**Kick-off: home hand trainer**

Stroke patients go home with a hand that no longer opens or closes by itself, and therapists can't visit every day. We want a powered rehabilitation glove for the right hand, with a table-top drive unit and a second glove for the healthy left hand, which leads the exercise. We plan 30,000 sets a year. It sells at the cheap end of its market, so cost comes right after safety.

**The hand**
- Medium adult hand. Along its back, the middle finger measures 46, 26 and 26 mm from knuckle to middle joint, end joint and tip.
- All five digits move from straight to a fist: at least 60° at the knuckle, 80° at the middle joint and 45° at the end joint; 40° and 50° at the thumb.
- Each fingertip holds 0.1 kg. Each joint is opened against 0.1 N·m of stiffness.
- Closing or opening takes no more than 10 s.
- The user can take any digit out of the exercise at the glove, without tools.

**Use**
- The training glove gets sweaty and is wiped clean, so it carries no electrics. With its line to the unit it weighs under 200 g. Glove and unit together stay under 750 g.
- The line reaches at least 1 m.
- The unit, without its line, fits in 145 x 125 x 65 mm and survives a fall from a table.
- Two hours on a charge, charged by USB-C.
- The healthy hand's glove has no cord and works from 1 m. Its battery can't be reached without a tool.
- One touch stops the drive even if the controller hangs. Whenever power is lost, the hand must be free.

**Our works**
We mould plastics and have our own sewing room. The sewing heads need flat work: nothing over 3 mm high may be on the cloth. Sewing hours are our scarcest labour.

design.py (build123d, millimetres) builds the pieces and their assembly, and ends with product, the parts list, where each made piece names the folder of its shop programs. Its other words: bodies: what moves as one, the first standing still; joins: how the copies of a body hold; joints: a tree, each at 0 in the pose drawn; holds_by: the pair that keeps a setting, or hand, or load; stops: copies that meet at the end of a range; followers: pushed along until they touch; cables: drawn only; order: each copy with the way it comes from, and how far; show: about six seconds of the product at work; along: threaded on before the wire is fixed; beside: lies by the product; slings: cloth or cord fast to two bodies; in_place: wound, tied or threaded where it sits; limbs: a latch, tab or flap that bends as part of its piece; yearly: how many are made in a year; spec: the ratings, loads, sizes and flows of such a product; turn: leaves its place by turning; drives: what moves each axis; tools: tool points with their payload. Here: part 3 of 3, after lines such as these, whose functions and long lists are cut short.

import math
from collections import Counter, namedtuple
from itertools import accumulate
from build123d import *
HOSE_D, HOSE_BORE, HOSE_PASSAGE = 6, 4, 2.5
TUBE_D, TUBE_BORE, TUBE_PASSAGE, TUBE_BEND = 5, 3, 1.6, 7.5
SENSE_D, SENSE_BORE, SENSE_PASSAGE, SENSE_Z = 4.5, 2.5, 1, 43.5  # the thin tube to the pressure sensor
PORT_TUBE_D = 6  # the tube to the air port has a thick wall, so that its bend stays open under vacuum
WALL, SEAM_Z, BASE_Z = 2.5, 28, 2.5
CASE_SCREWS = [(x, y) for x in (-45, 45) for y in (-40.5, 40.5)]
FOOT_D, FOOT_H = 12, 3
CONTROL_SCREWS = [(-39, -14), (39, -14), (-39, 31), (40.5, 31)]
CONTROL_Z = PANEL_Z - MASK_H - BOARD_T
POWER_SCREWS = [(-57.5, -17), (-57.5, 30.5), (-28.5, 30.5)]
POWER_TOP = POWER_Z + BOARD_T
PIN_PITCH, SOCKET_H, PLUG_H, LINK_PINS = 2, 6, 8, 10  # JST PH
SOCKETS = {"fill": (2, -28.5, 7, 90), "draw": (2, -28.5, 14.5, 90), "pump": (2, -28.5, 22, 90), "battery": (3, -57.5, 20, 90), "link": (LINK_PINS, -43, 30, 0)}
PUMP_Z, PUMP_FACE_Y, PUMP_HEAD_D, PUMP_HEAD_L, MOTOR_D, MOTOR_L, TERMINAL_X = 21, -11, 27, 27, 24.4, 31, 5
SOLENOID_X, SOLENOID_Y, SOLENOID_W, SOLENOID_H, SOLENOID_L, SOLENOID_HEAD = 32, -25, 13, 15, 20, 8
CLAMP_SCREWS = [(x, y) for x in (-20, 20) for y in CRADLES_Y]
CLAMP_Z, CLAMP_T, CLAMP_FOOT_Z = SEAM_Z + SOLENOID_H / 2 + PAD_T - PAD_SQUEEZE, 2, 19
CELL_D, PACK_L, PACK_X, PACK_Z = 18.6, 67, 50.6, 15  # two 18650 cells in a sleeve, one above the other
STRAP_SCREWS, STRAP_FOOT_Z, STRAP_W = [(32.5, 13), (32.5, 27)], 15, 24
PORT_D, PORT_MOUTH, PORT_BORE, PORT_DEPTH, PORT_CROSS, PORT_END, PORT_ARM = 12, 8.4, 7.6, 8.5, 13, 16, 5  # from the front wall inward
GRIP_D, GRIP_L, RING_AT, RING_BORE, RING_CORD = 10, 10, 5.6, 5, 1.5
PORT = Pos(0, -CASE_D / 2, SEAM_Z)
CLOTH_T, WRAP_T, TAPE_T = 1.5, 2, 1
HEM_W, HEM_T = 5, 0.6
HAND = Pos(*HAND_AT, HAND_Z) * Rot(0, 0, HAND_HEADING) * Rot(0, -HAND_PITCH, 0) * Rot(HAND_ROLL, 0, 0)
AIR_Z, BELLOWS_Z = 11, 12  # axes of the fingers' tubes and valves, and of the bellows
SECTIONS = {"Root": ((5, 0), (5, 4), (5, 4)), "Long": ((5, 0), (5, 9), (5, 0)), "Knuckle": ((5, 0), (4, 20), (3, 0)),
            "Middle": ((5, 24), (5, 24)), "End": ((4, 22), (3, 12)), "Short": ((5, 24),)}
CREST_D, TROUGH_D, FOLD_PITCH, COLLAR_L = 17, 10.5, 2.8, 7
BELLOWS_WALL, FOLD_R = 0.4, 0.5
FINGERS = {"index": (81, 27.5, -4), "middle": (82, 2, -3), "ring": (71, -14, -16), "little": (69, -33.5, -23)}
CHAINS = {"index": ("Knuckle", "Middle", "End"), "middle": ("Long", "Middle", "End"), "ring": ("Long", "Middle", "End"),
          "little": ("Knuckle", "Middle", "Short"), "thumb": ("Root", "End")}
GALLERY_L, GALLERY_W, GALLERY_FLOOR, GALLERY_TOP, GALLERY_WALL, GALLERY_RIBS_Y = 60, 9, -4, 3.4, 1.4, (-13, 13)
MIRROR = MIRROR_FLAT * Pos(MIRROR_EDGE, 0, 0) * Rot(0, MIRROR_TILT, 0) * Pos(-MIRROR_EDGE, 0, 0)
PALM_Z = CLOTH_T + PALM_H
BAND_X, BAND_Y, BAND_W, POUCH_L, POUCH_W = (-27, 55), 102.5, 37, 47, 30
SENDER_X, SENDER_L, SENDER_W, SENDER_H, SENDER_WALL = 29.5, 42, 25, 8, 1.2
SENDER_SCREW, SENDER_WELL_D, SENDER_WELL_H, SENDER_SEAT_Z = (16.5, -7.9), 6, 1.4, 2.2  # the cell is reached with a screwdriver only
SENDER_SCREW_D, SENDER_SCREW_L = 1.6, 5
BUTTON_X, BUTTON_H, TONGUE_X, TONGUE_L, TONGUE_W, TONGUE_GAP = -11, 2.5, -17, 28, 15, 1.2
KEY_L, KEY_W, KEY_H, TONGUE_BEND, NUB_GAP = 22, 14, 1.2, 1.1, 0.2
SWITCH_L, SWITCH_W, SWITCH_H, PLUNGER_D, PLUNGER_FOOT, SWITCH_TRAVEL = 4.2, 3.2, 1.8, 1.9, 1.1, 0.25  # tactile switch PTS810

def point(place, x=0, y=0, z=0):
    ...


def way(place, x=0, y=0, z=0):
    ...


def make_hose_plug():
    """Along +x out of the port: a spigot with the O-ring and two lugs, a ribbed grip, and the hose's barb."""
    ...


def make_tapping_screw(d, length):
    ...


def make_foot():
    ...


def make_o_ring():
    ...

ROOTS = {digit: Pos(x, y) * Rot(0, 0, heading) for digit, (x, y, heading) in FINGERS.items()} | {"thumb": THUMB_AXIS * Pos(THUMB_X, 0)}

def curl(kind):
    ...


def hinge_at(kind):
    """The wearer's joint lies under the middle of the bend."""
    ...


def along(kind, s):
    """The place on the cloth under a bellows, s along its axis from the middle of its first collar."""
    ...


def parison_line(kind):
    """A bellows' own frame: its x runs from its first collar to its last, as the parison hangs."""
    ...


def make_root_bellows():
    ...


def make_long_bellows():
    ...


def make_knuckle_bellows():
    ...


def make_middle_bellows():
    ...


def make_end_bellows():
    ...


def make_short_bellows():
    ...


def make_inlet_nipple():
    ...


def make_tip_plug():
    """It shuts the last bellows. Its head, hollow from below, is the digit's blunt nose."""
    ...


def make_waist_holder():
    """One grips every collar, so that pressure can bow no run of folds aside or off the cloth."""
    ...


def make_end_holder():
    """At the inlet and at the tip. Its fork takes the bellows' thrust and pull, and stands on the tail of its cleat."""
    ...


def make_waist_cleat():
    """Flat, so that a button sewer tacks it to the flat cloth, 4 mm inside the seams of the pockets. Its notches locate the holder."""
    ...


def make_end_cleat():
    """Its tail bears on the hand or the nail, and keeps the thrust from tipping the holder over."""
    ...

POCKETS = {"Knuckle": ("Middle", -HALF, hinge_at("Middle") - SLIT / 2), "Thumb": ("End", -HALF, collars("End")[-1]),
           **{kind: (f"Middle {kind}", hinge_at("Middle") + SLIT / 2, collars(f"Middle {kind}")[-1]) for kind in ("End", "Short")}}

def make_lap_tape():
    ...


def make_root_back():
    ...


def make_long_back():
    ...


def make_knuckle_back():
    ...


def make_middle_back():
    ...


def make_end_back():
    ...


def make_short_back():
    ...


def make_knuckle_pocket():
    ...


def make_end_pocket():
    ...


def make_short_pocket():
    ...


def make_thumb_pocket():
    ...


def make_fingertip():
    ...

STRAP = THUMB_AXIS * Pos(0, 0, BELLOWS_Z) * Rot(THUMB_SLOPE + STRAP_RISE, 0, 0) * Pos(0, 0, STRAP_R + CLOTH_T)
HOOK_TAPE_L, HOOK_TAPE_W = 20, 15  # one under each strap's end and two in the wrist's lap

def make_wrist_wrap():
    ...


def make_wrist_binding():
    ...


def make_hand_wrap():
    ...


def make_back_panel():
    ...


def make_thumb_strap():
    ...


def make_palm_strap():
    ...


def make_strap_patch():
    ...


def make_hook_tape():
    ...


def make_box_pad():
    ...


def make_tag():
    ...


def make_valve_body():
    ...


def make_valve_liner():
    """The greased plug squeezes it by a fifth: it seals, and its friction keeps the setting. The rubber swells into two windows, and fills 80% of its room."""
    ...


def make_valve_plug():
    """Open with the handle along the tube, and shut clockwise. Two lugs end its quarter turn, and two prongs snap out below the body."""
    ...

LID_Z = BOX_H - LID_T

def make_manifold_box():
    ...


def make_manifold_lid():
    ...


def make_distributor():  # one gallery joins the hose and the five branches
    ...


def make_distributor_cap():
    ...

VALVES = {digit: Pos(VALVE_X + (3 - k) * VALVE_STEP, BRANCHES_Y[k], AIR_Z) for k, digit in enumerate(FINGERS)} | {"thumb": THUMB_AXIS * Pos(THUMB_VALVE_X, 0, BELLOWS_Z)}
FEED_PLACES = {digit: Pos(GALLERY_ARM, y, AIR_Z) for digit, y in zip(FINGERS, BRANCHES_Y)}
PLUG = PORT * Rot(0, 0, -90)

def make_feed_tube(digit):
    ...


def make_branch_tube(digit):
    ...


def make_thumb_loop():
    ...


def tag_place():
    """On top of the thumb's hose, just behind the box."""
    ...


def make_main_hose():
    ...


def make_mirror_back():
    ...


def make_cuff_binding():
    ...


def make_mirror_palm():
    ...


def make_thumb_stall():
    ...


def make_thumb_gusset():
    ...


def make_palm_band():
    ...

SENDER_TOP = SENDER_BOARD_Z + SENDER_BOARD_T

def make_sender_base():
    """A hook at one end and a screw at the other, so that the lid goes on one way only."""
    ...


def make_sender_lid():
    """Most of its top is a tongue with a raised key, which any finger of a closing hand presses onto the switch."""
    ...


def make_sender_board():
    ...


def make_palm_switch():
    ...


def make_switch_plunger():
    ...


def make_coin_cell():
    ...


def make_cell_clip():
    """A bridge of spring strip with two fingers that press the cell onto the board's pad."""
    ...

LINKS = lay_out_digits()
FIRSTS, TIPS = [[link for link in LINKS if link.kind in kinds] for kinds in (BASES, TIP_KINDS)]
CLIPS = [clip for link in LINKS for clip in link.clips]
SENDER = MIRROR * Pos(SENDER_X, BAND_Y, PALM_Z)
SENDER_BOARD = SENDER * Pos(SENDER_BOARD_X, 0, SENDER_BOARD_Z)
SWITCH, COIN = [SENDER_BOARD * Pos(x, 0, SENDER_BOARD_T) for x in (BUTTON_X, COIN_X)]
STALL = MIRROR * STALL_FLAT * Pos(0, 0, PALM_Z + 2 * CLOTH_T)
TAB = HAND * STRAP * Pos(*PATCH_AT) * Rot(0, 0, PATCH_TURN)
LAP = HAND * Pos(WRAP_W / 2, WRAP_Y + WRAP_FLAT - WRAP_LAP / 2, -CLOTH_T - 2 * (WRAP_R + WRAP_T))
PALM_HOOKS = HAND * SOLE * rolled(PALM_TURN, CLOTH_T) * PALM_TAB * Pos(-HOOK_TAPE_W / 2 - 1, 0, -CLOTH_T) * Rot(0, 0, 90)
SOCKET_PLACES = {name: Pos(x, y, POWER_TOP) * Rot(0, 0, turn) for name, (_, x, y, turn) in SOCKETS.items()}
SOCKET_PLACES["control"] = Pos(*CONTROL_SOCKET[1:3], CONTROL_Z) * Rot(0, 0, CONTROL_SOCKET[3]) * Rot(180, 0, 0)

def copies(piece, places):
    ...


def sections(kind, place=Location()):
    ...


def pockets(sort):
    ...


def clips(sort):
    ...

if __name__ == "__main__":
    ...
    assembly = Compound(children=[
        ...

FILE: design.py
        *copies(make_tapping_screw(2.9, 9.5), [Pos(x, y, CLAMP_FOOT_Z + CLAMP_T) for x, y in CLAMP_SCREWS] + [Pos(x, y, STRAP_FOOT_Z + CLAMP_T) for x, y in STRAP_SCREWS]),  # Clamp screw
        *copies(make_tapping_screw(2.2, 6.5), [Pos(x, y, POWER_TOP) for x, y in POWER_SCREWS] + [Pos(x, y, CONTROL_Z) * Rot(180, 0, 0) for x, y in CONTROL_SCREWS]),  # Board screw
        *copies(make_foot(), [Pos(x, y, FOOT_H) for x, y in CASE_SCREWS]),  # Foot
        PLUG * make_hose_plug(),  # Hose plug-1
        PLUG * Pos(-RING_AT, 0, 0) * Rot(0, 90, 0) * make_o_ring(),  # O-ring-1
        Location() * make_main_hose(),  # Main hose-1
        HAND * Pos(0, 0, -CLOTH_T) * make_wrist_wrap(),  # Wrist wrap-1
        HAND * Pos(0, 0, HEM_T - CLOTH_T) * make_wrist_binding(),  # Wrist binding-1
        HAND * make_hand_wrap(),  # Hand wrap-1
        HAND * make_back_panel(),  # Back panel-1
        HAND * STRAP * Pos(0, 0, CLOTH_T) * make_thumb_strap(),  # Thumb strap-1
        HAND * STRAP * make_palm_strap(),  # Palm strap-1
        TAB * Pos(0, 0, CLOTH_T + TAPE_T) * make_strap_patch(),  # Strap patch-1
        *copies(make_hook_tape(), [TAB, *[LAP * Pos(side * (HOOK_TAPE_W / 2 + 0.1), 0) * Rot(0, 0, 90) for side in (-1, 1)], PALM_HOOKS]),  # Hook tape
        HAND * make_box_pad(),  # Box pad-1
        HAND * make_manifold_box(),  # Manifold box-1
        HAND * Pos(0, 0, LID_Z) * make_manifold_lid(),  # Manifold lid-1
        HAND * Pos(0, 0, AIR_Z) * make_distributor(),  # Distributor-1
        HAND * Pos(0, 0, AIR_Z + GALLERY_TOP) * make_distributor_cap(),  # Distributor cap-1
        HAND * FEED_PLACES["index"] * make_feed_tube("index"),  # Index feed tube-1
        HAND * FEED_PLACES["middle"] * make_feed_tube("middle"),  # Middle feed tube-1
        HAND * FEED_PLACES["ring"] * make_feed_tube("ring"),  # Ring feed tube-1
        HAND * FEED_PLACES["little"] * make_feed_tube("little"),  # Little feed tube-1
        HAND * make_thumb_loop(),  # Thumb loop-1
        HAND * tag_place() * make_tag(),  # Tag-1
        *copies(make_valve_body(), [HAND * place for place in VALVES.values()]),  # Valve body
        *copies(make_valve_liner(), [HAND * place for place in VALVES.values()]),  # Valve liner
        *copies(make_valve_plug(), [HAND * place for place in VALVES.values()]),  # Valve plug
        HAND * make_branch_tube("index"),  # Index tube-1
        HAND * make_branch_tube("middle"),  # Middle tube-1
        HAND * make_branch_tube("ring"),  # Ring tube-1
        HAND * make_branch_tube("little"),  # Little tube-1
        HAND * make_branch_tube("thumb"),  # Thumb tube-1
        *copies(make_end_cleat(), clips("End")),  # End cleat
        *copies(make_end_holder(), clips("End")),  # End holder
        *copies(make_waist_cleat(), clips("Waist")),  # Waist cleat
        *copies(make_waist_holder(), clips("Waist")),  # Waist holder
        *copies(make_inlet_nipple(), [link.place * Pos(0, 0, BELLOWS_Z) for link in FIRSTS]),  # Inlet nipple
        *copies(make_tip_plug(), [link.clips[-1].place * Pos(0, 0, BELLOWS_Z) for link in TIPS]),  # Tip plug
        *copies(make_root_bellows(), sections("Root", parison_line("Root"))),  # Root bellows
        *copies(make_long_bellows(), sections("Long", parison_line("Long"))),  # Long bellows
        *copies(make_knuckle_bellows(), sections("Knuckle", parison_line("Knuckle"))),  # Knuckle bellows
        *copies(make_middle_bellows(), sections("Middle", parison_line("Middle"))),  # Middle bellows
        *copies(make_end_bellows(), sections("End", parison_line("End"))),  # End bellows
        *copies(make_short_bellows(), sections("Short", parison_line("Short"))),  # Short bellows
        *copies(make_root_back(), sections("Root")),  # Root back
        *copies(make_long_back(), sections("Long")),  # Long back
        *copies(make_knuckle_back(), sections("Knuckle")),  # Knuckle back
        *copies(make_middle_back(), sections("Middle")),  # Middle back
        *copies(make_end_back(), sections("End")),  # End back
        *copies(make_short_back(), sections("Short")),  # Short back
        *copies(make_lap_tape(), [link.place * Pos(0, 0, -CLOTH_T) * Rot(0, 0, 180 * (link.digit == "thumb")) for link in FIRSTS]),  # Lap tape
        *copies(make_knuckle_pocket(), pockets("Knuckle")),  # Knuckle pocket
        *copies(make_end_pocket(), pockets("End")),  # End pocket
        *copies(make_short_pocket(), pockets("Short")),  # Short pocket
        *copies(make_thumb_pocket(), pockets("Thumb")),  # Thumb pocket
        *copies(make_fingertip(), [link.end * Plane.YZ.location for link in TIPS]),  # Fingertip
        MIRROR * Pos(0, 0, CLOTH_T) * make_mirror_back(),  # Mirror back-1
        MIRROR * Pos(0, 0, CLOTH_T) * make_mirror_palm(),  # Mirror palm-1
        MIRROR * Pos(0, 0, PALM_Z + TAPE_T) * make_cuff_binding(),  # Cuff binding-1
        MIRROR * Pos(0, BAND_Y, PALM_Z) * make_palm_band(),  # Palm band-1
        STALL * make_thumb_gusset(),  # Thumb gusset-1
        STALL * make_thumb_stall(),  # Thumb stall-1
        SENDER * make_sender_base(),  # Sender base-1
        SENDER * make_sender_lid(),  # Sender lid-1
        SENDER * Pos(*SENDER_SCREW, SENDER_WELL_H) * Rot(180, 0, 0) * make_tapping_screw(SENDER_SCREW_D, SENDER_SCREW_L),  # Sender screw-1
        SENDER_BOARD * make_sender_board(),  # Sender board-1
        SWITCH * make_palm_switch(),  # Palm switch-1
        SWITCH * make_switch_plunger(),  # Switch plunger-1
        COIN * make_cell_clip(),  # Cell clip-1
        COIN * make_coin_cell(),  # Coin cell-1
    ])


# ================================================================ product

def xyz(vector):
    return [round(v, 3) for v in vector]


def made(name, material, finish, **more):
    return {name: {"folder": name.lower().replace(" ", "_"), "material": material, "finish": finish, **more}}


def bought(name, what, finish, material, grams, **more):
    return {name: {"bought": what, "finish": finish, "material": material, "grams": grams, **more}}


def tubing(name, grams, glove=True):
    if glove:
        return bought(name, "soft TPU air hose 4 x 6, cut to length", "black rubber", "TPU", grams, tube=HOSE_D, flexible=True)
    return bought(name, "silicone pressure tube 3 x 5, 70 Shore A, cut to length", "white rubber", "silicone", grams, tube=TUBE_D, flexible=True)


def tapping_screw(name, d, length, pitch, grams, kind="tapping screw ST{} x {}, ISO 7049"):
    thread = {"male": True, "d": d, "pitch": -pitch, "from": [0, 0, 0], "to": [0, 0, -length]}
    return bought(name, "pan head " + kind.format(d, length), "zinc steel", "cold-heading steel C10C", grams, threads=[thread])


def numbered(name, first, last):
    return [f"{name}-{k}" for k in range(first, last + 1)]


def put(names, place=Location(), along=(0, 0, 1), travel=40):
    return {"put": [names] if isinstance(names, str) else names, "from": xyz(way(place, *along)), "travel": travel}


def threaded(*names):
    return {"put": list(names), "in_place": "threaded"}


def group(name, first, *steps):
    return {"group": name, "steps": [{"put": [first]}, *steps]}


TACTILE_SWITCH = "surface-mount tactile switch PTS810, 1.6 N"
ORANGE, BLACK, WHITE = "#f7941d plastic", "#141416 plastic", "#f4f4f0 plastic"
ORANGE_CLOTH, BLACK_CLOTH, GREY_CLOTH = "#f89a2e fabric", "#151515 fabric", "#26292a fabric"
UP, DOWN, AHEAD, BEHIND = (0, 0, 1), (0, 0, -1), (1, 0, 0), (-1, 0, 0)
VALVE_NAMES = {digit: (f"Valve body-{k}", f"Valve plug-{k}", f"{digit.title()} tube-1") for k, digit in enumerate(CHAINS, 1)}
FEEDS = {digit: f"{digit.title()} feed tube-1" for digit in FINGERS} | {"thumb": "Thumb loop-1"}
LINERS, INLETS, TIP_PLUGS, TAPES, FINGERTIPS = [dict(zip(CHAINS, numbered(name, 1, 5))) for name in ("Valve liner", "Inlet nipple", "Tip plug", "Lap tape", "Fingertip")]
SOCKET_NAMES = {"fill": "Drive socket-1", "draw": "Drive socket-2", "pump": "Drive socket-3", "battery": "Battery socket-1", "link": "Link socket-1", "control": "Link socket-2"}
PLUG_NAMES = {name: socket.replace("socket", "plug") for name, socket in SOCKET_NAMES.items()}
TEE_NAMES = ["Relief tee-1", "Tee-1"]  # in the blowing and in the drawing line
ON_POWER_BOARD = ["USB socket-1", "Pressure sensor-1", *[SOCKET_NAMES[name] for name in SOCKETS]]
MIRROR_GLOVE = ["Mirror back-1", "Mirror palm-1", "Cuff binding-1", "Palm band-1", "Thumb gusset-1", "Thumb stall-1"]

# 120 kPa on a bellows' mean area pushes with 17 N, and closes each joint with 0.21 N m about the digit's back. The relief valve opens at 130 kPa.
# Should it stick, the pump stalls at 150 kPa, which the parts are to hold.
WORKING_BAR, RELIEF_BAR, STALL_BAR = 1.2, 1.3, 1.5
TORQUE_PER_BAR = 0.1 * math.pi * ((CREST_D + TROUGH_D) / 4 - BELLOWS_WALL / 2) ** 2 * (BELLOWS_Z + CLOTH_T / 2) / 1000


def digit_bodies():
    bodies = {link.next_body: [] for link in LINKS}
    for link in LINKS:
        bodies.get(link.body, []).extend([link.bellows, link.back, *([link.pocket.name] if link.pocket else [])])
    for clip in CLIPS:
        bodies.get(clip.body, []).extend([clip.cleat, clip.holder])
    for link in TIPS:
        bodies[link.next_body] += [TIP_PLUGS[link.digit], FINGERTIPS[link.digit]]
    return bodies


def digit_joint(link):
    """The bellows grows more than the cloth under it, so the digit bends."""
    bend, flexion = curl(link.kind), link.joint[1]
    return {"name": link.next_body, "type": "hinge", "on": link.body, "moves": link.next_body, "at": xyz(point(link.place * along(link.kind, hinge_at(link.kind)))),
            "axis": xyz(way(link.place, y=1)), "range": [-bend, flexion - bend], "flexes": link.bellows, "lifted": True}


def digit_joins(link):
    before, tape = LINKS[LINKS.index(link) - 1], TAPES[link.digit]
    joins = [join for clip in link.clips for join in ([clip.cleat, clip.cloth, "sew"], [clip.holder, clip.cleat, "snap"], [clip.holder, link.bellows, "snap"])]
    joins += [[link.back, link.cloth_before, "sew"]]
    if link in FIRSTS:
        joins += [[link.bellows, INLETS[link.digit], "weld"], [link.clips[0].holder, INLETS[link.digit], "snap"], [tape, link.cloth_before, "sew"], [tape, link.back, "sew"]]
    else:
        joins += [[link.bellows, before.bellows, "weld"], [before.clips[-1].cleat, link.back, "sew"], *[[link.pocket.name, back, "sew"] for back in (before.back, link.back)]]
    if link in TIPS:
        joins += [[link.bellows, TIP_PLUGS[link.digit], "weld"], [link.clips[-1].holder, TIP_PLUGS[link.digit], "snap"]]
        joins += [[FINGERTIPS[link.digit], name, "sew"] for name in (link.back, link.pocket.name, link.clips[-1].cleat)]
    return joins


def sewing_steps(digit):
    """Backs, tape, fingertip and cleats are sewn while the cloth lies flat, and then the pockets. Nothing that stands high is on the glove yet."""
    links = [link for link in LINKS if link.digit == digit]
    return [*[put(link.back, link.place * along(link.kind, hinge_at(link.kind)), UP, 6) for link in links], put(TAPES[digit], links[0].place, DOWN, 4),
            put(FINGERTIPS[digit], links[-1].end, AHEAD, 12), *[put(clip.cleat, clip.place, UP, 6) for link in links for clip in link.clips],
            *[put(link.pocket.name, link.pocket.place, (0, 1, 0), 4) for link in links[1:]]]


def chain_steps(digit):
    """The necks are pushed into each other and heat-sealed, and the chain is tested for leaks. Then it is laid on the digit, and each holder is snapped over it."""
    links = [link for link in LINKS if link.digit == digit]
    chain = group(f"{digit} chain", links[0].bellows, *[put(link.bellows, link.place, AHEAD, 14) for link in links[1:]],
                  put(INLETS[digit], links[0].place, BEHIND, 8), put(TIP_PLUGS[digit], links[-1].end, AHEAD, 8))
    return chain, [put(f"@{digit} chain", links[1].place, UP, 20), *[put(clip.holder, clip.place, UP, 22) for link in links for clip in link.clips]]


def wire(d, colour, *stations):
    return {"d": d, "finish": f"{colour} rubber", "through": [["frame", xyz(Vector(at)), *[xyz(Vector(v)) for v in heading]] for at, *heading in stations]}


def pin(socket, k, pins):
    """Where a wire leaves its plug, and which way."""
    place = SOCKET_PLACES[socket]
    return point(place, (k - (pins - 1) / 2) * PIN_PITCH, 0, PLUG_H), way(place, z=1)


def wiring():
    tag_y, coil_y, over = PUMP_FACE_Y + PUMP_HEAD_L + MOTOR_L + 3, SOLENOID_Y + SOLENOID_HEAD / 2 + SOLENOID_L, CLAMP_Z + CLAMP_T + 3
    wires = []
    for k, (side, colour) in enumerate(((-1, "black"), (1, "red"))):  # pin 1 is the switched minus, pin 2 the plus
        wires += [wire(1.2, colour, pin("pump", k, 2), [(-28.5, 33, 30 + side)], [(-16, 47 + side, 33 + 2 * k)], [(side * TERMINAL_X, tag_y - 1, PUMP_Z + 8.25), (0.5, 0, -1)]),
                  wire(1, colour, pin("fill", k, 2), [(-29.5 - side, 7 + side, 28)], [(-SOLENOID_X - 4 * side, coil_y, SEAM_Z + 3), (0, -1, 0)]),
                  wire(1, colour, pin("draw", k, 2), [(-28, 14.5 + side, 35)], [(-20, 13.5 + side, over)], [(20, 13 + side, over)],
                       [(SOLENOID_X + 4 * side, coil_y, SEAM_Z + 3), (0, -1, 0)])]
    for k, colour in enumerate(("red", "black", "white")):
        wires.append(wire(1.2, colour, pin("battery", k, 3), [(-50, 18 + 2 * k, 38)], [(-20, 18 + 2 * k, over + 3)], [(16, 4 + 2 * k, over + 3)],
                          [(PACK_X - CELL_D / 2, 3 + 1.5 * k, PACK_Z + CELL_D - 1), (1, 0, -0.4)]))
    for k in range(LINK_PINS):  # with a loop, so that the top can be laid beside the base while it is plugged in
        at, heading = pin("control", k, LINK_PINS)
        wires.append(wire(1, "grey", pin("link", k, LINK_PINS), [(-54 + 1.1 * k, 8, 25), (0, -1, 0)], [(-54 + 1.1 * k, -18, 29), (0, 0, 1)],
                          [(-54 + 1.1 * k, -8, 33.5), (0, 1, 0)], (at, -heading)))
    return wires


def grasp(share, only=None):
    """Each joint so far on the way from straight to a grasp, in which the thumb stops beside the index finger."""
    closed = {link.next_body: (1, 0.5)[link.body == "frame"] for link in LINKS} | {"thumb base": 0.35, "thumb end joint": 0.7}
    return {link.next_body: round(share * closed[link.next_body] * link.joint[1] - curl(link.kind)) for link in LINKS if only in (None, link.digit)}


product = {
    "name": "Pneumatic hand rehabilitation glove with pump unit and mirror glove",
    "yearly": 30000,
    "pieces": {
        **made("Lower shell", "ABS", "#2b2f36 plastic"), **made("Upper shell", "ABS", ORANGE), **made("Face panel", "acrylic", "#1d1f21 plastic"),
        **made("Light mask", "ABS", BLACK), **made("Pump clamp", "ABS", BLACK), **made("Battery clamp", "ABS", BLACK),
        **made("Control board", "FR4", "green"), **made("Power board", "FR4", "green"), **made("Sender board", "FR4", "green"),
        **made("Touch spring", "spring steel", "nickel"), **made("Pump sleeve", "rubber EPDM", "black rubber"), **made("Foam pad", "foam", "black foam"),
        **made("Air port", "acetal (POM)", WHITE), **made("Hose plug", "acetal (POM)", WHITE),
        **bought("Pump", "diaphragm air and vacuum pump, 370 motor, 7.4 V 4 W, 4 L/min, +150 / -65 kPa", "grey plastic", "ABS", 68),
        # Each solenoid joins its common port to the pump's outlet at rest, and to its inlet with the coil on. The fill solenoid's common port is the room, the draw
        # solenoid's the glove: one coil closes the hand and the other opens it. With neither, as after a stop or a flat battery, the glove is open to the room both ways
        **bought("Fill solenoid", "3-way universal solenoid air valve, barbs to the right, 6 V 1.3 W, -70 to 200 kPa", "zinc steel", "mild steel S235", 16),
        **bought("Draw solenoid", "3-way universal solenoid air valve, barbs to the left, 6 V 1.3 W, -70 to 200 kPa", "zinc steel", "mild steel S235", 16),
        **bought("Relief tee", "barbed tee for 3 mm bore tube, with a spring relief valve that opens at 130 kPa", WHITE, "PP", 1),
        **bought("Tee", "barbed tee for 3 mm bore tube", WHITE, "PP", 0.25), **bought("Tube clip", "spring band hose clip 4.5 mm", "zinc steel", "spring steel", 0.15, flexible=True),
        **bought("Battery", "lithium-ion pack 2 x 18650, 7.4 V 2600 mAh, with protection, balancing and thermistor", "blue plastic", "PVC", 96),
        **bought("Pressure sensor", "gauge pressure sensor with amplifier XGZP6859A, -100 to 200 kPa, 5 V", BLACK, "PPS-GF40", 1),
        **bought("USB socket", "USB type C receptacle, 6 pins, 5 V 3 A", "nickel", "stainless steel 304", 0.6),
        **bought("Drive socket", "JST PH header B2B-PH-K", WHITE, "PA6", 0.15), **bought("Drive plug", "JST PH housing PHR-2 with contacts", WHITE, "PA6", 0.1),
        **bought("Battery socket", "JST PH header B3B-PH-K", WHITE, "PA6", 0.2), **bought("Battery plug", "JST PH housing PHR-3 with contacts", WHITE, "PA6", 0.15),

        **bought("Link socket", "JST PH header B10B-PH-K", WHITE, "PA6", 0.5), **bought("Link plug", "JST PH housing PHR-10 with contacts", WHITE, "PA6", 0.4),
        **tapping_screw("Case screw", 2.9, 13, 1.1, 0.7), **tapping_screw("Clamp screw", 2.9, 9.5, 1.1, 0.6), **tapping_screw("Board screw", 2.2, 6.5, 0.8, 0.25),
        **tapping_screw("Sender screw", SENDER_SCREW_D, SENDER_SCREW_L, 0.64, 0.1, "thread-forming screw for plastics {} x {}"), "Foot": {"bought": "FOOT 12x3"}, "O-ring": {"bought": "ORING 5x1.5"},
        **tubing("Pump tube", 0.2, False), **tubing("Valve tube", 0.35, False),
        **bought("Port tube", "silicone vacuum tube 3 x 6, 70 Shore A, cut to length", "white rubber", "silicone", 0.95, tube=PORT_TUBE_D, flexible=True),
        **bought("Sensor tube", "silicone pressure tube 2.5 x 4.5, 70 Shore A, cut to length", "white rubber", "silicone", 1.2, tube=SENSE_D, flexible=True),
        **tubing("Main hose", 23), **tubing("Thumb loop", 1.8), **tubing("Index feed tube", 0.6), **tubing("Middle feed tube", 0.55), **tubing("Ring feed tube", 0.45),
        **tubing("Little feed tube", 0.4), **tubing("Index tube", 0.5), **tubing("Middle tube", 0.6), **tubing("Ring tube", 0.45), **tubing("Little tube", 0.5), **tubing("Thumb tube", 0.35),
        **made("Manifold box", "ABS", BLACK), **made("Manifold lid", "ABS", BLACK), **made("Distributor", "ABS", BLACK), **made("Distributor cap", "ABS", BLACK),
        **made("Valve body", "acetal (POM)", WHITE), **made("Valve plug", "acetal (POM)", WHITE), **made("Valve liner", "rubber EPDM", "black rubber"),
        **made("Tag", "PET", WHITE, flexible=True),
        **{k: v for name in ("End holder", "End cleat", "Waist holder", "Waist cleat") for k, v in made(name, "acetal (POM)", BLACK).items()},
        **made("Inlet nipple", "HDPE", BLACK), **made("Tip plug", "HDPE", BLACK),
        **{k: v for kind in SECTIONS for k, v in (made(f"{kind} bellows", "LDPE", BLACK, flexible=True) | made(f"{kind} back", "fabric", ORANGE_CLOTH)).items()},
        **{k: v for kind in POCKETS for k, v in made(f"{kind} pocket", "fabric", ORANGE_CLOTH).items()},
        **made("Fingertip", "fabric", ORANGE_CLOTH), **made("Back panel", "fabric", ORANGE_CLOTH), **made("Thumb strap", "fabric", ORANGE_CLOTH),
        **made("Palm strap", "fabric", ORANGE_CLOTH), **made("Strap patch", "fabric", ORANGE_CLOTH), **made("Wrist wrap", "fabric", BLACK_CLOTH), **made("Wrist binding", "fabric", BLACK_CLOTH),
        **made("Hand wrap", "fabric", BLACK_CLOTH), **made("Hook tape", "fabric", BLACK_CLOTH), **made("Box pad", "fabric", BLACK_CLOTH), **made("Lap tape", "fabric", ORANGE_CLOTH),
        **made("Mirror back", "fabric", GREY_CLOTH), **made("Mirror palm", "fabric", GREY_CLOTH), **made("Palm band", "fabric", GREY_CLOTH),
        **made("Thumb stall", "fabric", BLACK_CLOTH), **made("Thumb gusset", "fabric", BLACK_CLOTH), **made("Cuff binding", "fabric", BLACK_CLOTH),
        **made("Sender base", "PP", BLACK), **made("Sender lid", "ABS", BLACK),
        **bought("Palm switch", TACTILE_SWITCH, BLACK, "PA6", 0.04), **bought("Switch plunger", TACTILE_SWITCH, "grey plastic", "PA6", 0.01),
        **bought("Coin cell", "CR2032 lithium coin cell, 3 V 220 mAh", "nickel", "stainless steel 430", 3),
        **bought("Cell clip", "surface-mount battery contact clip for a 20 mm coin cell", "nickel", "phosphor bronze", 0.6, flexible=True),
    },
    "bodies": {"frame": ["Lower shell-1"], "palm switch": ["Switch plunger-1"], **digit_bodies(), **{f"{digit} valve": [plug] for digit, (_, plug, _) in VALVE_NAMES.items()}},
    "joins": [
        ["Face panel-1", "Upper shell-1", "glue"], ["Foam pad-1", "Battery clamp-1", "glue"], *[[pad, "Pump clamp-1", "glue"] for pad in numbered("Foam pad", 2, 3)],
        *[[foot, "Lower shell-1", "glue"] for foot in numbered("Foot", 1, 4)],
        *[[name, "Control board-1", "solder"] for name in (*numbered("Touch spring", 1, 5), SOCKET_NAMES["control"])],
        *[[name, "Power board-1", "solder"] for name in ON_POWER_BOARD],
        *[[PLUG_NAMES[name], socket, "press"] for name, socket in SOCKET_NAMES.items()],  # for their contacts and friction lock
        ["Pump sleeve-1", "Pump-1", "press"], ["Sensor tube-1", "Air port-1", "press"], ["Sensor tube-1", "Pressure sensor-1", "press"],
        ["Tube clip-1", "Sensor tube-1", "clamp"], ["Port tube-1", "Draw solenoid-1", "press"], ["Port tube-1", "Air port-1", "press"],
        *[[tube, end, "press"] for k in (1, 2) for tube, far in ((f"Pump tube-{k}", "Pump-1"), (f"Valve tube-{k}", "Fill solenoid-1"), (f"Valve tube-{k + 2}", "Draw solenoid-1"))
          for end in (TEE_NAMES[k - 1], far)],
        *[["O-ring-1", name, "press"] for name in ("Hose plug-1", "Air port-1")],  # the bayonet takes the pull, and the O-ring's squeeze keeps it from turning
        ["Main hose-1", "Hose plug-1", "press"], ["Main hose-1", "Distributor-1", "press"],
        ["Distributor cap-1", "Distributor-1", "weld"], ["Manifold lid-1", "Manifold box-1", "snap"], ["Box pad-1", "Manifold box-1", "glue"],
        ["Tag-1", "Thumb loop-1", "glue"],
        *[join for digit, (body, plug, tube) in VALVE_NAMES.items()
          for join in ([FEEDS[digit], "Distributor-1", "press"], [FEEDS[digit], body, "press"], [tube, body, "press"], [tube, INLETS[digit], "press"],
                       [LINERS[digit], body, "press"], [plug, body, "snap"])],
        ["Box pad-1", "Wrist wrap-1", "sew"], *[[tape, "Wrist wrap-1", "sew"] for tape in numbered("Hook tape", 2, 3)],
        ["Hook tape-1", "Thumb strap-1", "sew"], ["Strap patch-1", "Thumb strap-1", "sew"], ["Hook tape-4", "Palm strap-1", "sew"], ["Hook tape-4", "Hand wrap-1", "sew"],
        *[[name, "Wrist wrap-1", "sew"] for name in ("Wrist binding-1", "Hand wrap-1")], ["Back panel-1", "Hand wrap-1", "sew"], ["Thumb strap-1", "Palm strap-1", "sew"], ["Palm strap-1", "Hand wrap-1", "sew"],
        *[join for link in LINKS for join in digit_joins(link)],
        ["Mirror palm-1", "Mirror back-1", "sew"], *[[name, "Mirror palm-1", "sew"] for name in ("Cuff binding-1", "Palm band-1", "Thumb gusset-1")],
        ["Thumb stall-1", "Thumb gusset-1", "sew"],
        ["Sender lid-1", "Sender base-1", "snap"], ["Cell clip-1", "Sender board-1", "solder"], ["Coin cell-1", "Cell clip-1", "clamp"],
        ["Palm switch-1", "Sender board-1", "solder"],
    ],
    "joints": [
        *[digit_joint(link) for link in LINKS],
        *[{"name": f"{digit} valve", "type": "hinge", "on": "frame", "moves": f"{digit} valve", "at": xyz(point(HAND * VALVES[digit])),
           "axis": xyz(way(HAND * VALVES[digit], z=-1)), "range": [0, 90], "holds_by": [plug, LINERS[digit]]} for digit, (_, plug, _) in VALVE_NAMES.items()],
        {"name": "palm switch", "type": "slide", "on": "frame", "moves": "palm switch", "at": xyz(point(SWITCH, z=SWITCH_H)), "axis": xyz(way(SWITCH, z=-1)),
         "range": [0, SWITCH_TRAVEL]},
    ],
    "followers": [{"joint": "palm switch", "between": ["Switch plunger-1", "sender key"], "toward": -1}],  # the switch's own dome lifts its plunger
    "stops": [{"joint": f"{digit} valve", "at": end, "between": [plug, body]} for digit, (body, plug, _) in VALVE_NAMES.items() for end in (0, 90)],
    "limbs": [{"name": "sender key", "of": "Sender lid-1", "at": xyz(point(SENDER, TONGUE_X + TONGUE_L, 0, SENDER_H - SENDER_WALL / 2)),
               "axis": xyz(way(SENDER, y=-1)), "range": [0, TONGUE_BEND],
               "box": [[TONGUE_X - TONGUE_GAP / 2, -(TONGUE_W + TONGUE_GAP) / 2, SENDER_TOP + BUTTON_H], [TONGUE_X + TONGUE_L, (TONGUE_W + TONGUE_GAP) / 2, SENDER_H + KEY_H + 0.1]]}],
    "slings": [*[[link.back, link.body, link.next_body] for link in LINKS], *[[link.pocket.name, link.body, link.next_body] for link in TIPS]],
    "drives": [{"joint": link.next_body, "by": [link.bellows, link.clips[-1].holder], "rated": round(WORKING_BAR * TORQUE_PER_BAR, 2),
                "peak": round(RELIEF_BAR * TORQUE_PER_BAR, 2), "speed": link.joint[2]} for link in LINKS],
    "tools": [{"on": link.clips[-1].holder, "at": xyz(point(link.end)), "payload_kg": 0.1} for link in TIPS],
    # Supply: USB type C, 5 V 2 A, feeds the boost charger of the 7.4 V pack (3-way lead: plus, minus, thermistor). The pack feeds a 2 A fuse and two rails.
    # 7.4 V, 1 A, behind the stop switch: the pump (0.55 A, 1.5 A at start) and both solenoids (0.22 A each, pulsed to 6 V), each on a low-side MOSFET with a freewheel
    # diode and a 2-way lead. 5 V, 0.25 A, from a regulator: controller, light driver and touch keys through the 10-way link; radio receiver and pressure sensor behind
    # a standby switch. The start and stop key has a toggling touch chip of its own, which works the stop switch through the link without the controller: it cuts pump
    # and solenoids, and that opens the glove to the room. The sender runs on a CR2032 cell.
    "cables": wiring(),
    "beside": MIRROR_GLOVE,
    "order": [
        {"put": ["Lower shell-1"]},
        group("power board", "Power board-1", put(ON_POWER_BOARD, travel=10)),
        {"put": ["@power board"], "path": [[1, 0, 0], [0, 0, 30]]},
        put(numbered("Board screw", 1, 3)),
        group("air side", "Pump-1", put("Pump sleeve-1", along=(0, 1, 0), travel=65), *[put(names, along=(0, -1, 0), travel=10) for names in (numbered("Pump tube", 1, 2), TEE_NAMES)],
              put(numbered("Valve tube", 1, 2), along=BEHIND, travel=10), put(numbered("Valve tube", 3, 4), along=AHEAD, travel=10),
              put("Fill solenoid-1", along=BEHIND, travel=10), put("Draw solenoid-1", along=AHEAD, travel=10), put("Port tube-1", along=(0, -1, 0), travel=10),
              put("Air port-1", along=BEHIND, travel=10)),
        put("@air side"), threaded("Sensor tube-1"), {"put": ["Tube clip-1"], "along": "Sensor tube-1"},
        group("pump clamp", "Pump clamp-1", put(numbered("Foam pad", 2, 3), along=DOWN, travel=25)),
        put("@pump clamp"), put(numbered("Clamp screw", 1, 4)), put("Battery-1"),
        group("battery clamp", "Battery clamp-1", put("Foam pad-1", along=DOWN, travel=35)),
        put("@battery clamp"), put(numbered("Clamp screw", 5, 6)), put([PLUG_NAMES[name] for name in SOCKETS]),
        group("control board", "Control board-1", put(numbered("Touch spring", 1, 5), travel=10), put(SOCKET_NAMES["control"], along=DOWN, travel=10)),
        group("top", "Upper shell-1", put("Face panel-1", travel=10), put("Light mask-1", along=DOWN), put("@control board", along=DOWN),
              put(numbered("Board screw", 4, 7), along=DOWN), put(PLUG_NAMES["control"], along=DOWN)),
        put("@top"), put(numbered("Case screw", 1, 4), along=DOWN), put(numbered("Foot", 1, 4), along=DOWN, travel=10),
        group("hose plug", "Hose plug-1", put("O-ring-1", PLUG, BEHIND, 8)),
        put("@hose plug", PLUG, AHEAD, 15) | {"turn": {"at": xyz(point(PORT)), "axis": [0, 1, 0], "angle": 90}},
        group("distributor", "Distributor-1", put("Distributor cap-1", HAND, travel=5)),
        group("manifold", "Manifold box-1", put("@distributor", HAND), put([FEEDS[digit] for digit in FINGERS], HAND, AHEAD, 25)),
        *[group(f"{digit} valve", body, *[put(name, HAND * VALVES[digit], travel=15) for name in (LINERS[digit], plug)]) for digit, (body, plug, _) in VALVE_NAMES.items()],
        *[chain_steps(digit)[0] for digit in CHAINS],
        group("glove", "Wrist wrap-1", put("Wrist binding-1", HAND, BEHIND, 10), put("Hook tape-2", HAND, BEHIND), put("Hook tape-3", HAND, AHEAD), put("Hand wrap-1", HAND), put("Back panel-1", HAND),
              put("Box pad-1", HAND, travel=5),  # sewn on flat; the manifold box is glued to it later
              *[step for digit in CHAINS for step in sewing_steps(digit)], *[step for digit in CHAINS for step in chain_steps(digit)[1]],
              *[put(tube, HAND * ROOTS[digit], BEHIND, 8) for digit, (_, _, tube) in VALVE_NAMES.items()],
              *[put(f"@{digit} valve", HAND * VALVES[digit], BEHIND, 8) for digit in CHAINS],
              {"put": ["@manifold"], "path": [xyz(way(HAND, x=-8)), xyz(way(HAND, z=30))]}, threaded("Thumb loop-1"),
              {"put": ["Tag-1"], "in_place": "wound"},
              # the straps, with their patch and hook tapes, are sewn on while the cloth lies flat and folded aside; here they are laid round thumb and palm
              put("Hook tape-4", PALM_HOOKS, UP, 3), {"put": ["Palm strap-1"], "in_place": "wound"},
              put("Thumb strap-1", HAND * STRAP, travel=15),
              put("Strap patch-1", TAB, travel=5), put("Hook tape-1", TAB, DOWN, 3)),
        put("@glove"), threaded("Main hose-1"), put("Manifold lid-1", HAND),  # the lid comes last, so that all six barbs are in view
        group("sender board", "Sender board-1", put(["Palm switch-1", "Switch plunger-1"], MIRROR, travel=10), put("Cell clip-1", MIRROR, travel=10),
              put("Coin cell-1", MIRROR, (0, -1, 0), 25)),
        group("sender", "Sender base-1", put("@sender board", MIRROR, travel=10), put("Sender lid-1", MIRROR, travel=10), put("Sender screw-1", MIRROR, DOWN, 10)),
        group("mirror glove", "Mirror back-1", put("Mirror palm-1", MIRROR, travel=15), put(["Cuff binding-1"], MIRROR, travel=20),
              put("Thumb gusset-1", MIRROR, travel=20), put("Thumb stall-1", MIRROR, travel=20),
              # the band's ends are sewn on before the thumb; here it is stretched over the sender, which goes in last
              put("@sender", MIRROR, travel=20), {"put": ["Palm band-1"], "in_place": "wound"}),
        put("@mirror glove"),
    ],
    "show": [
        {"move": grasp(0), "seconds": 1.2}, {"move": {"sender key": TONGUE_BEND}, "seconds": 0.2}, {"move": grasp(1), "seconds": 1.8},
        {"move": {"sender key": 0}, "seconds": 0.2}, {"move": grasp(0), "seconds": 1.4},
        {"move": {f"{digit} valve": 90 for digit in CHAINS if digit != "index"}, "seconds": 0.5}, {"move": grasp(1, only="index"), "seconds": 1.5},
    ],
    "spec": {
        "grams": 645,  # an estimate: 475 g for the pump unit and 170 g for the training glove, without the mirror glove beside them
        "loads": [{"in": name, "bar": STALL_BAR} for name in ("Air port-1", "Distributor-1", *[link.bellows for link in LINKS[:3]])],
        "volts": 7.4, "watts": 6, "run_hours": 2,
        "flows": [{"of": "air", "bar": WORKING_BAR, "in": xyz(point(PORT, y=PORT_CROSS)), "out": xyz(point(link.end, 2, 0, BELLOWS_Z)),
                   "open": {f"{link.digit} valve": 0}, "shut": {f"{link.digit} valve": 90}, "bore": 2} for link in TIPS],
    },
}
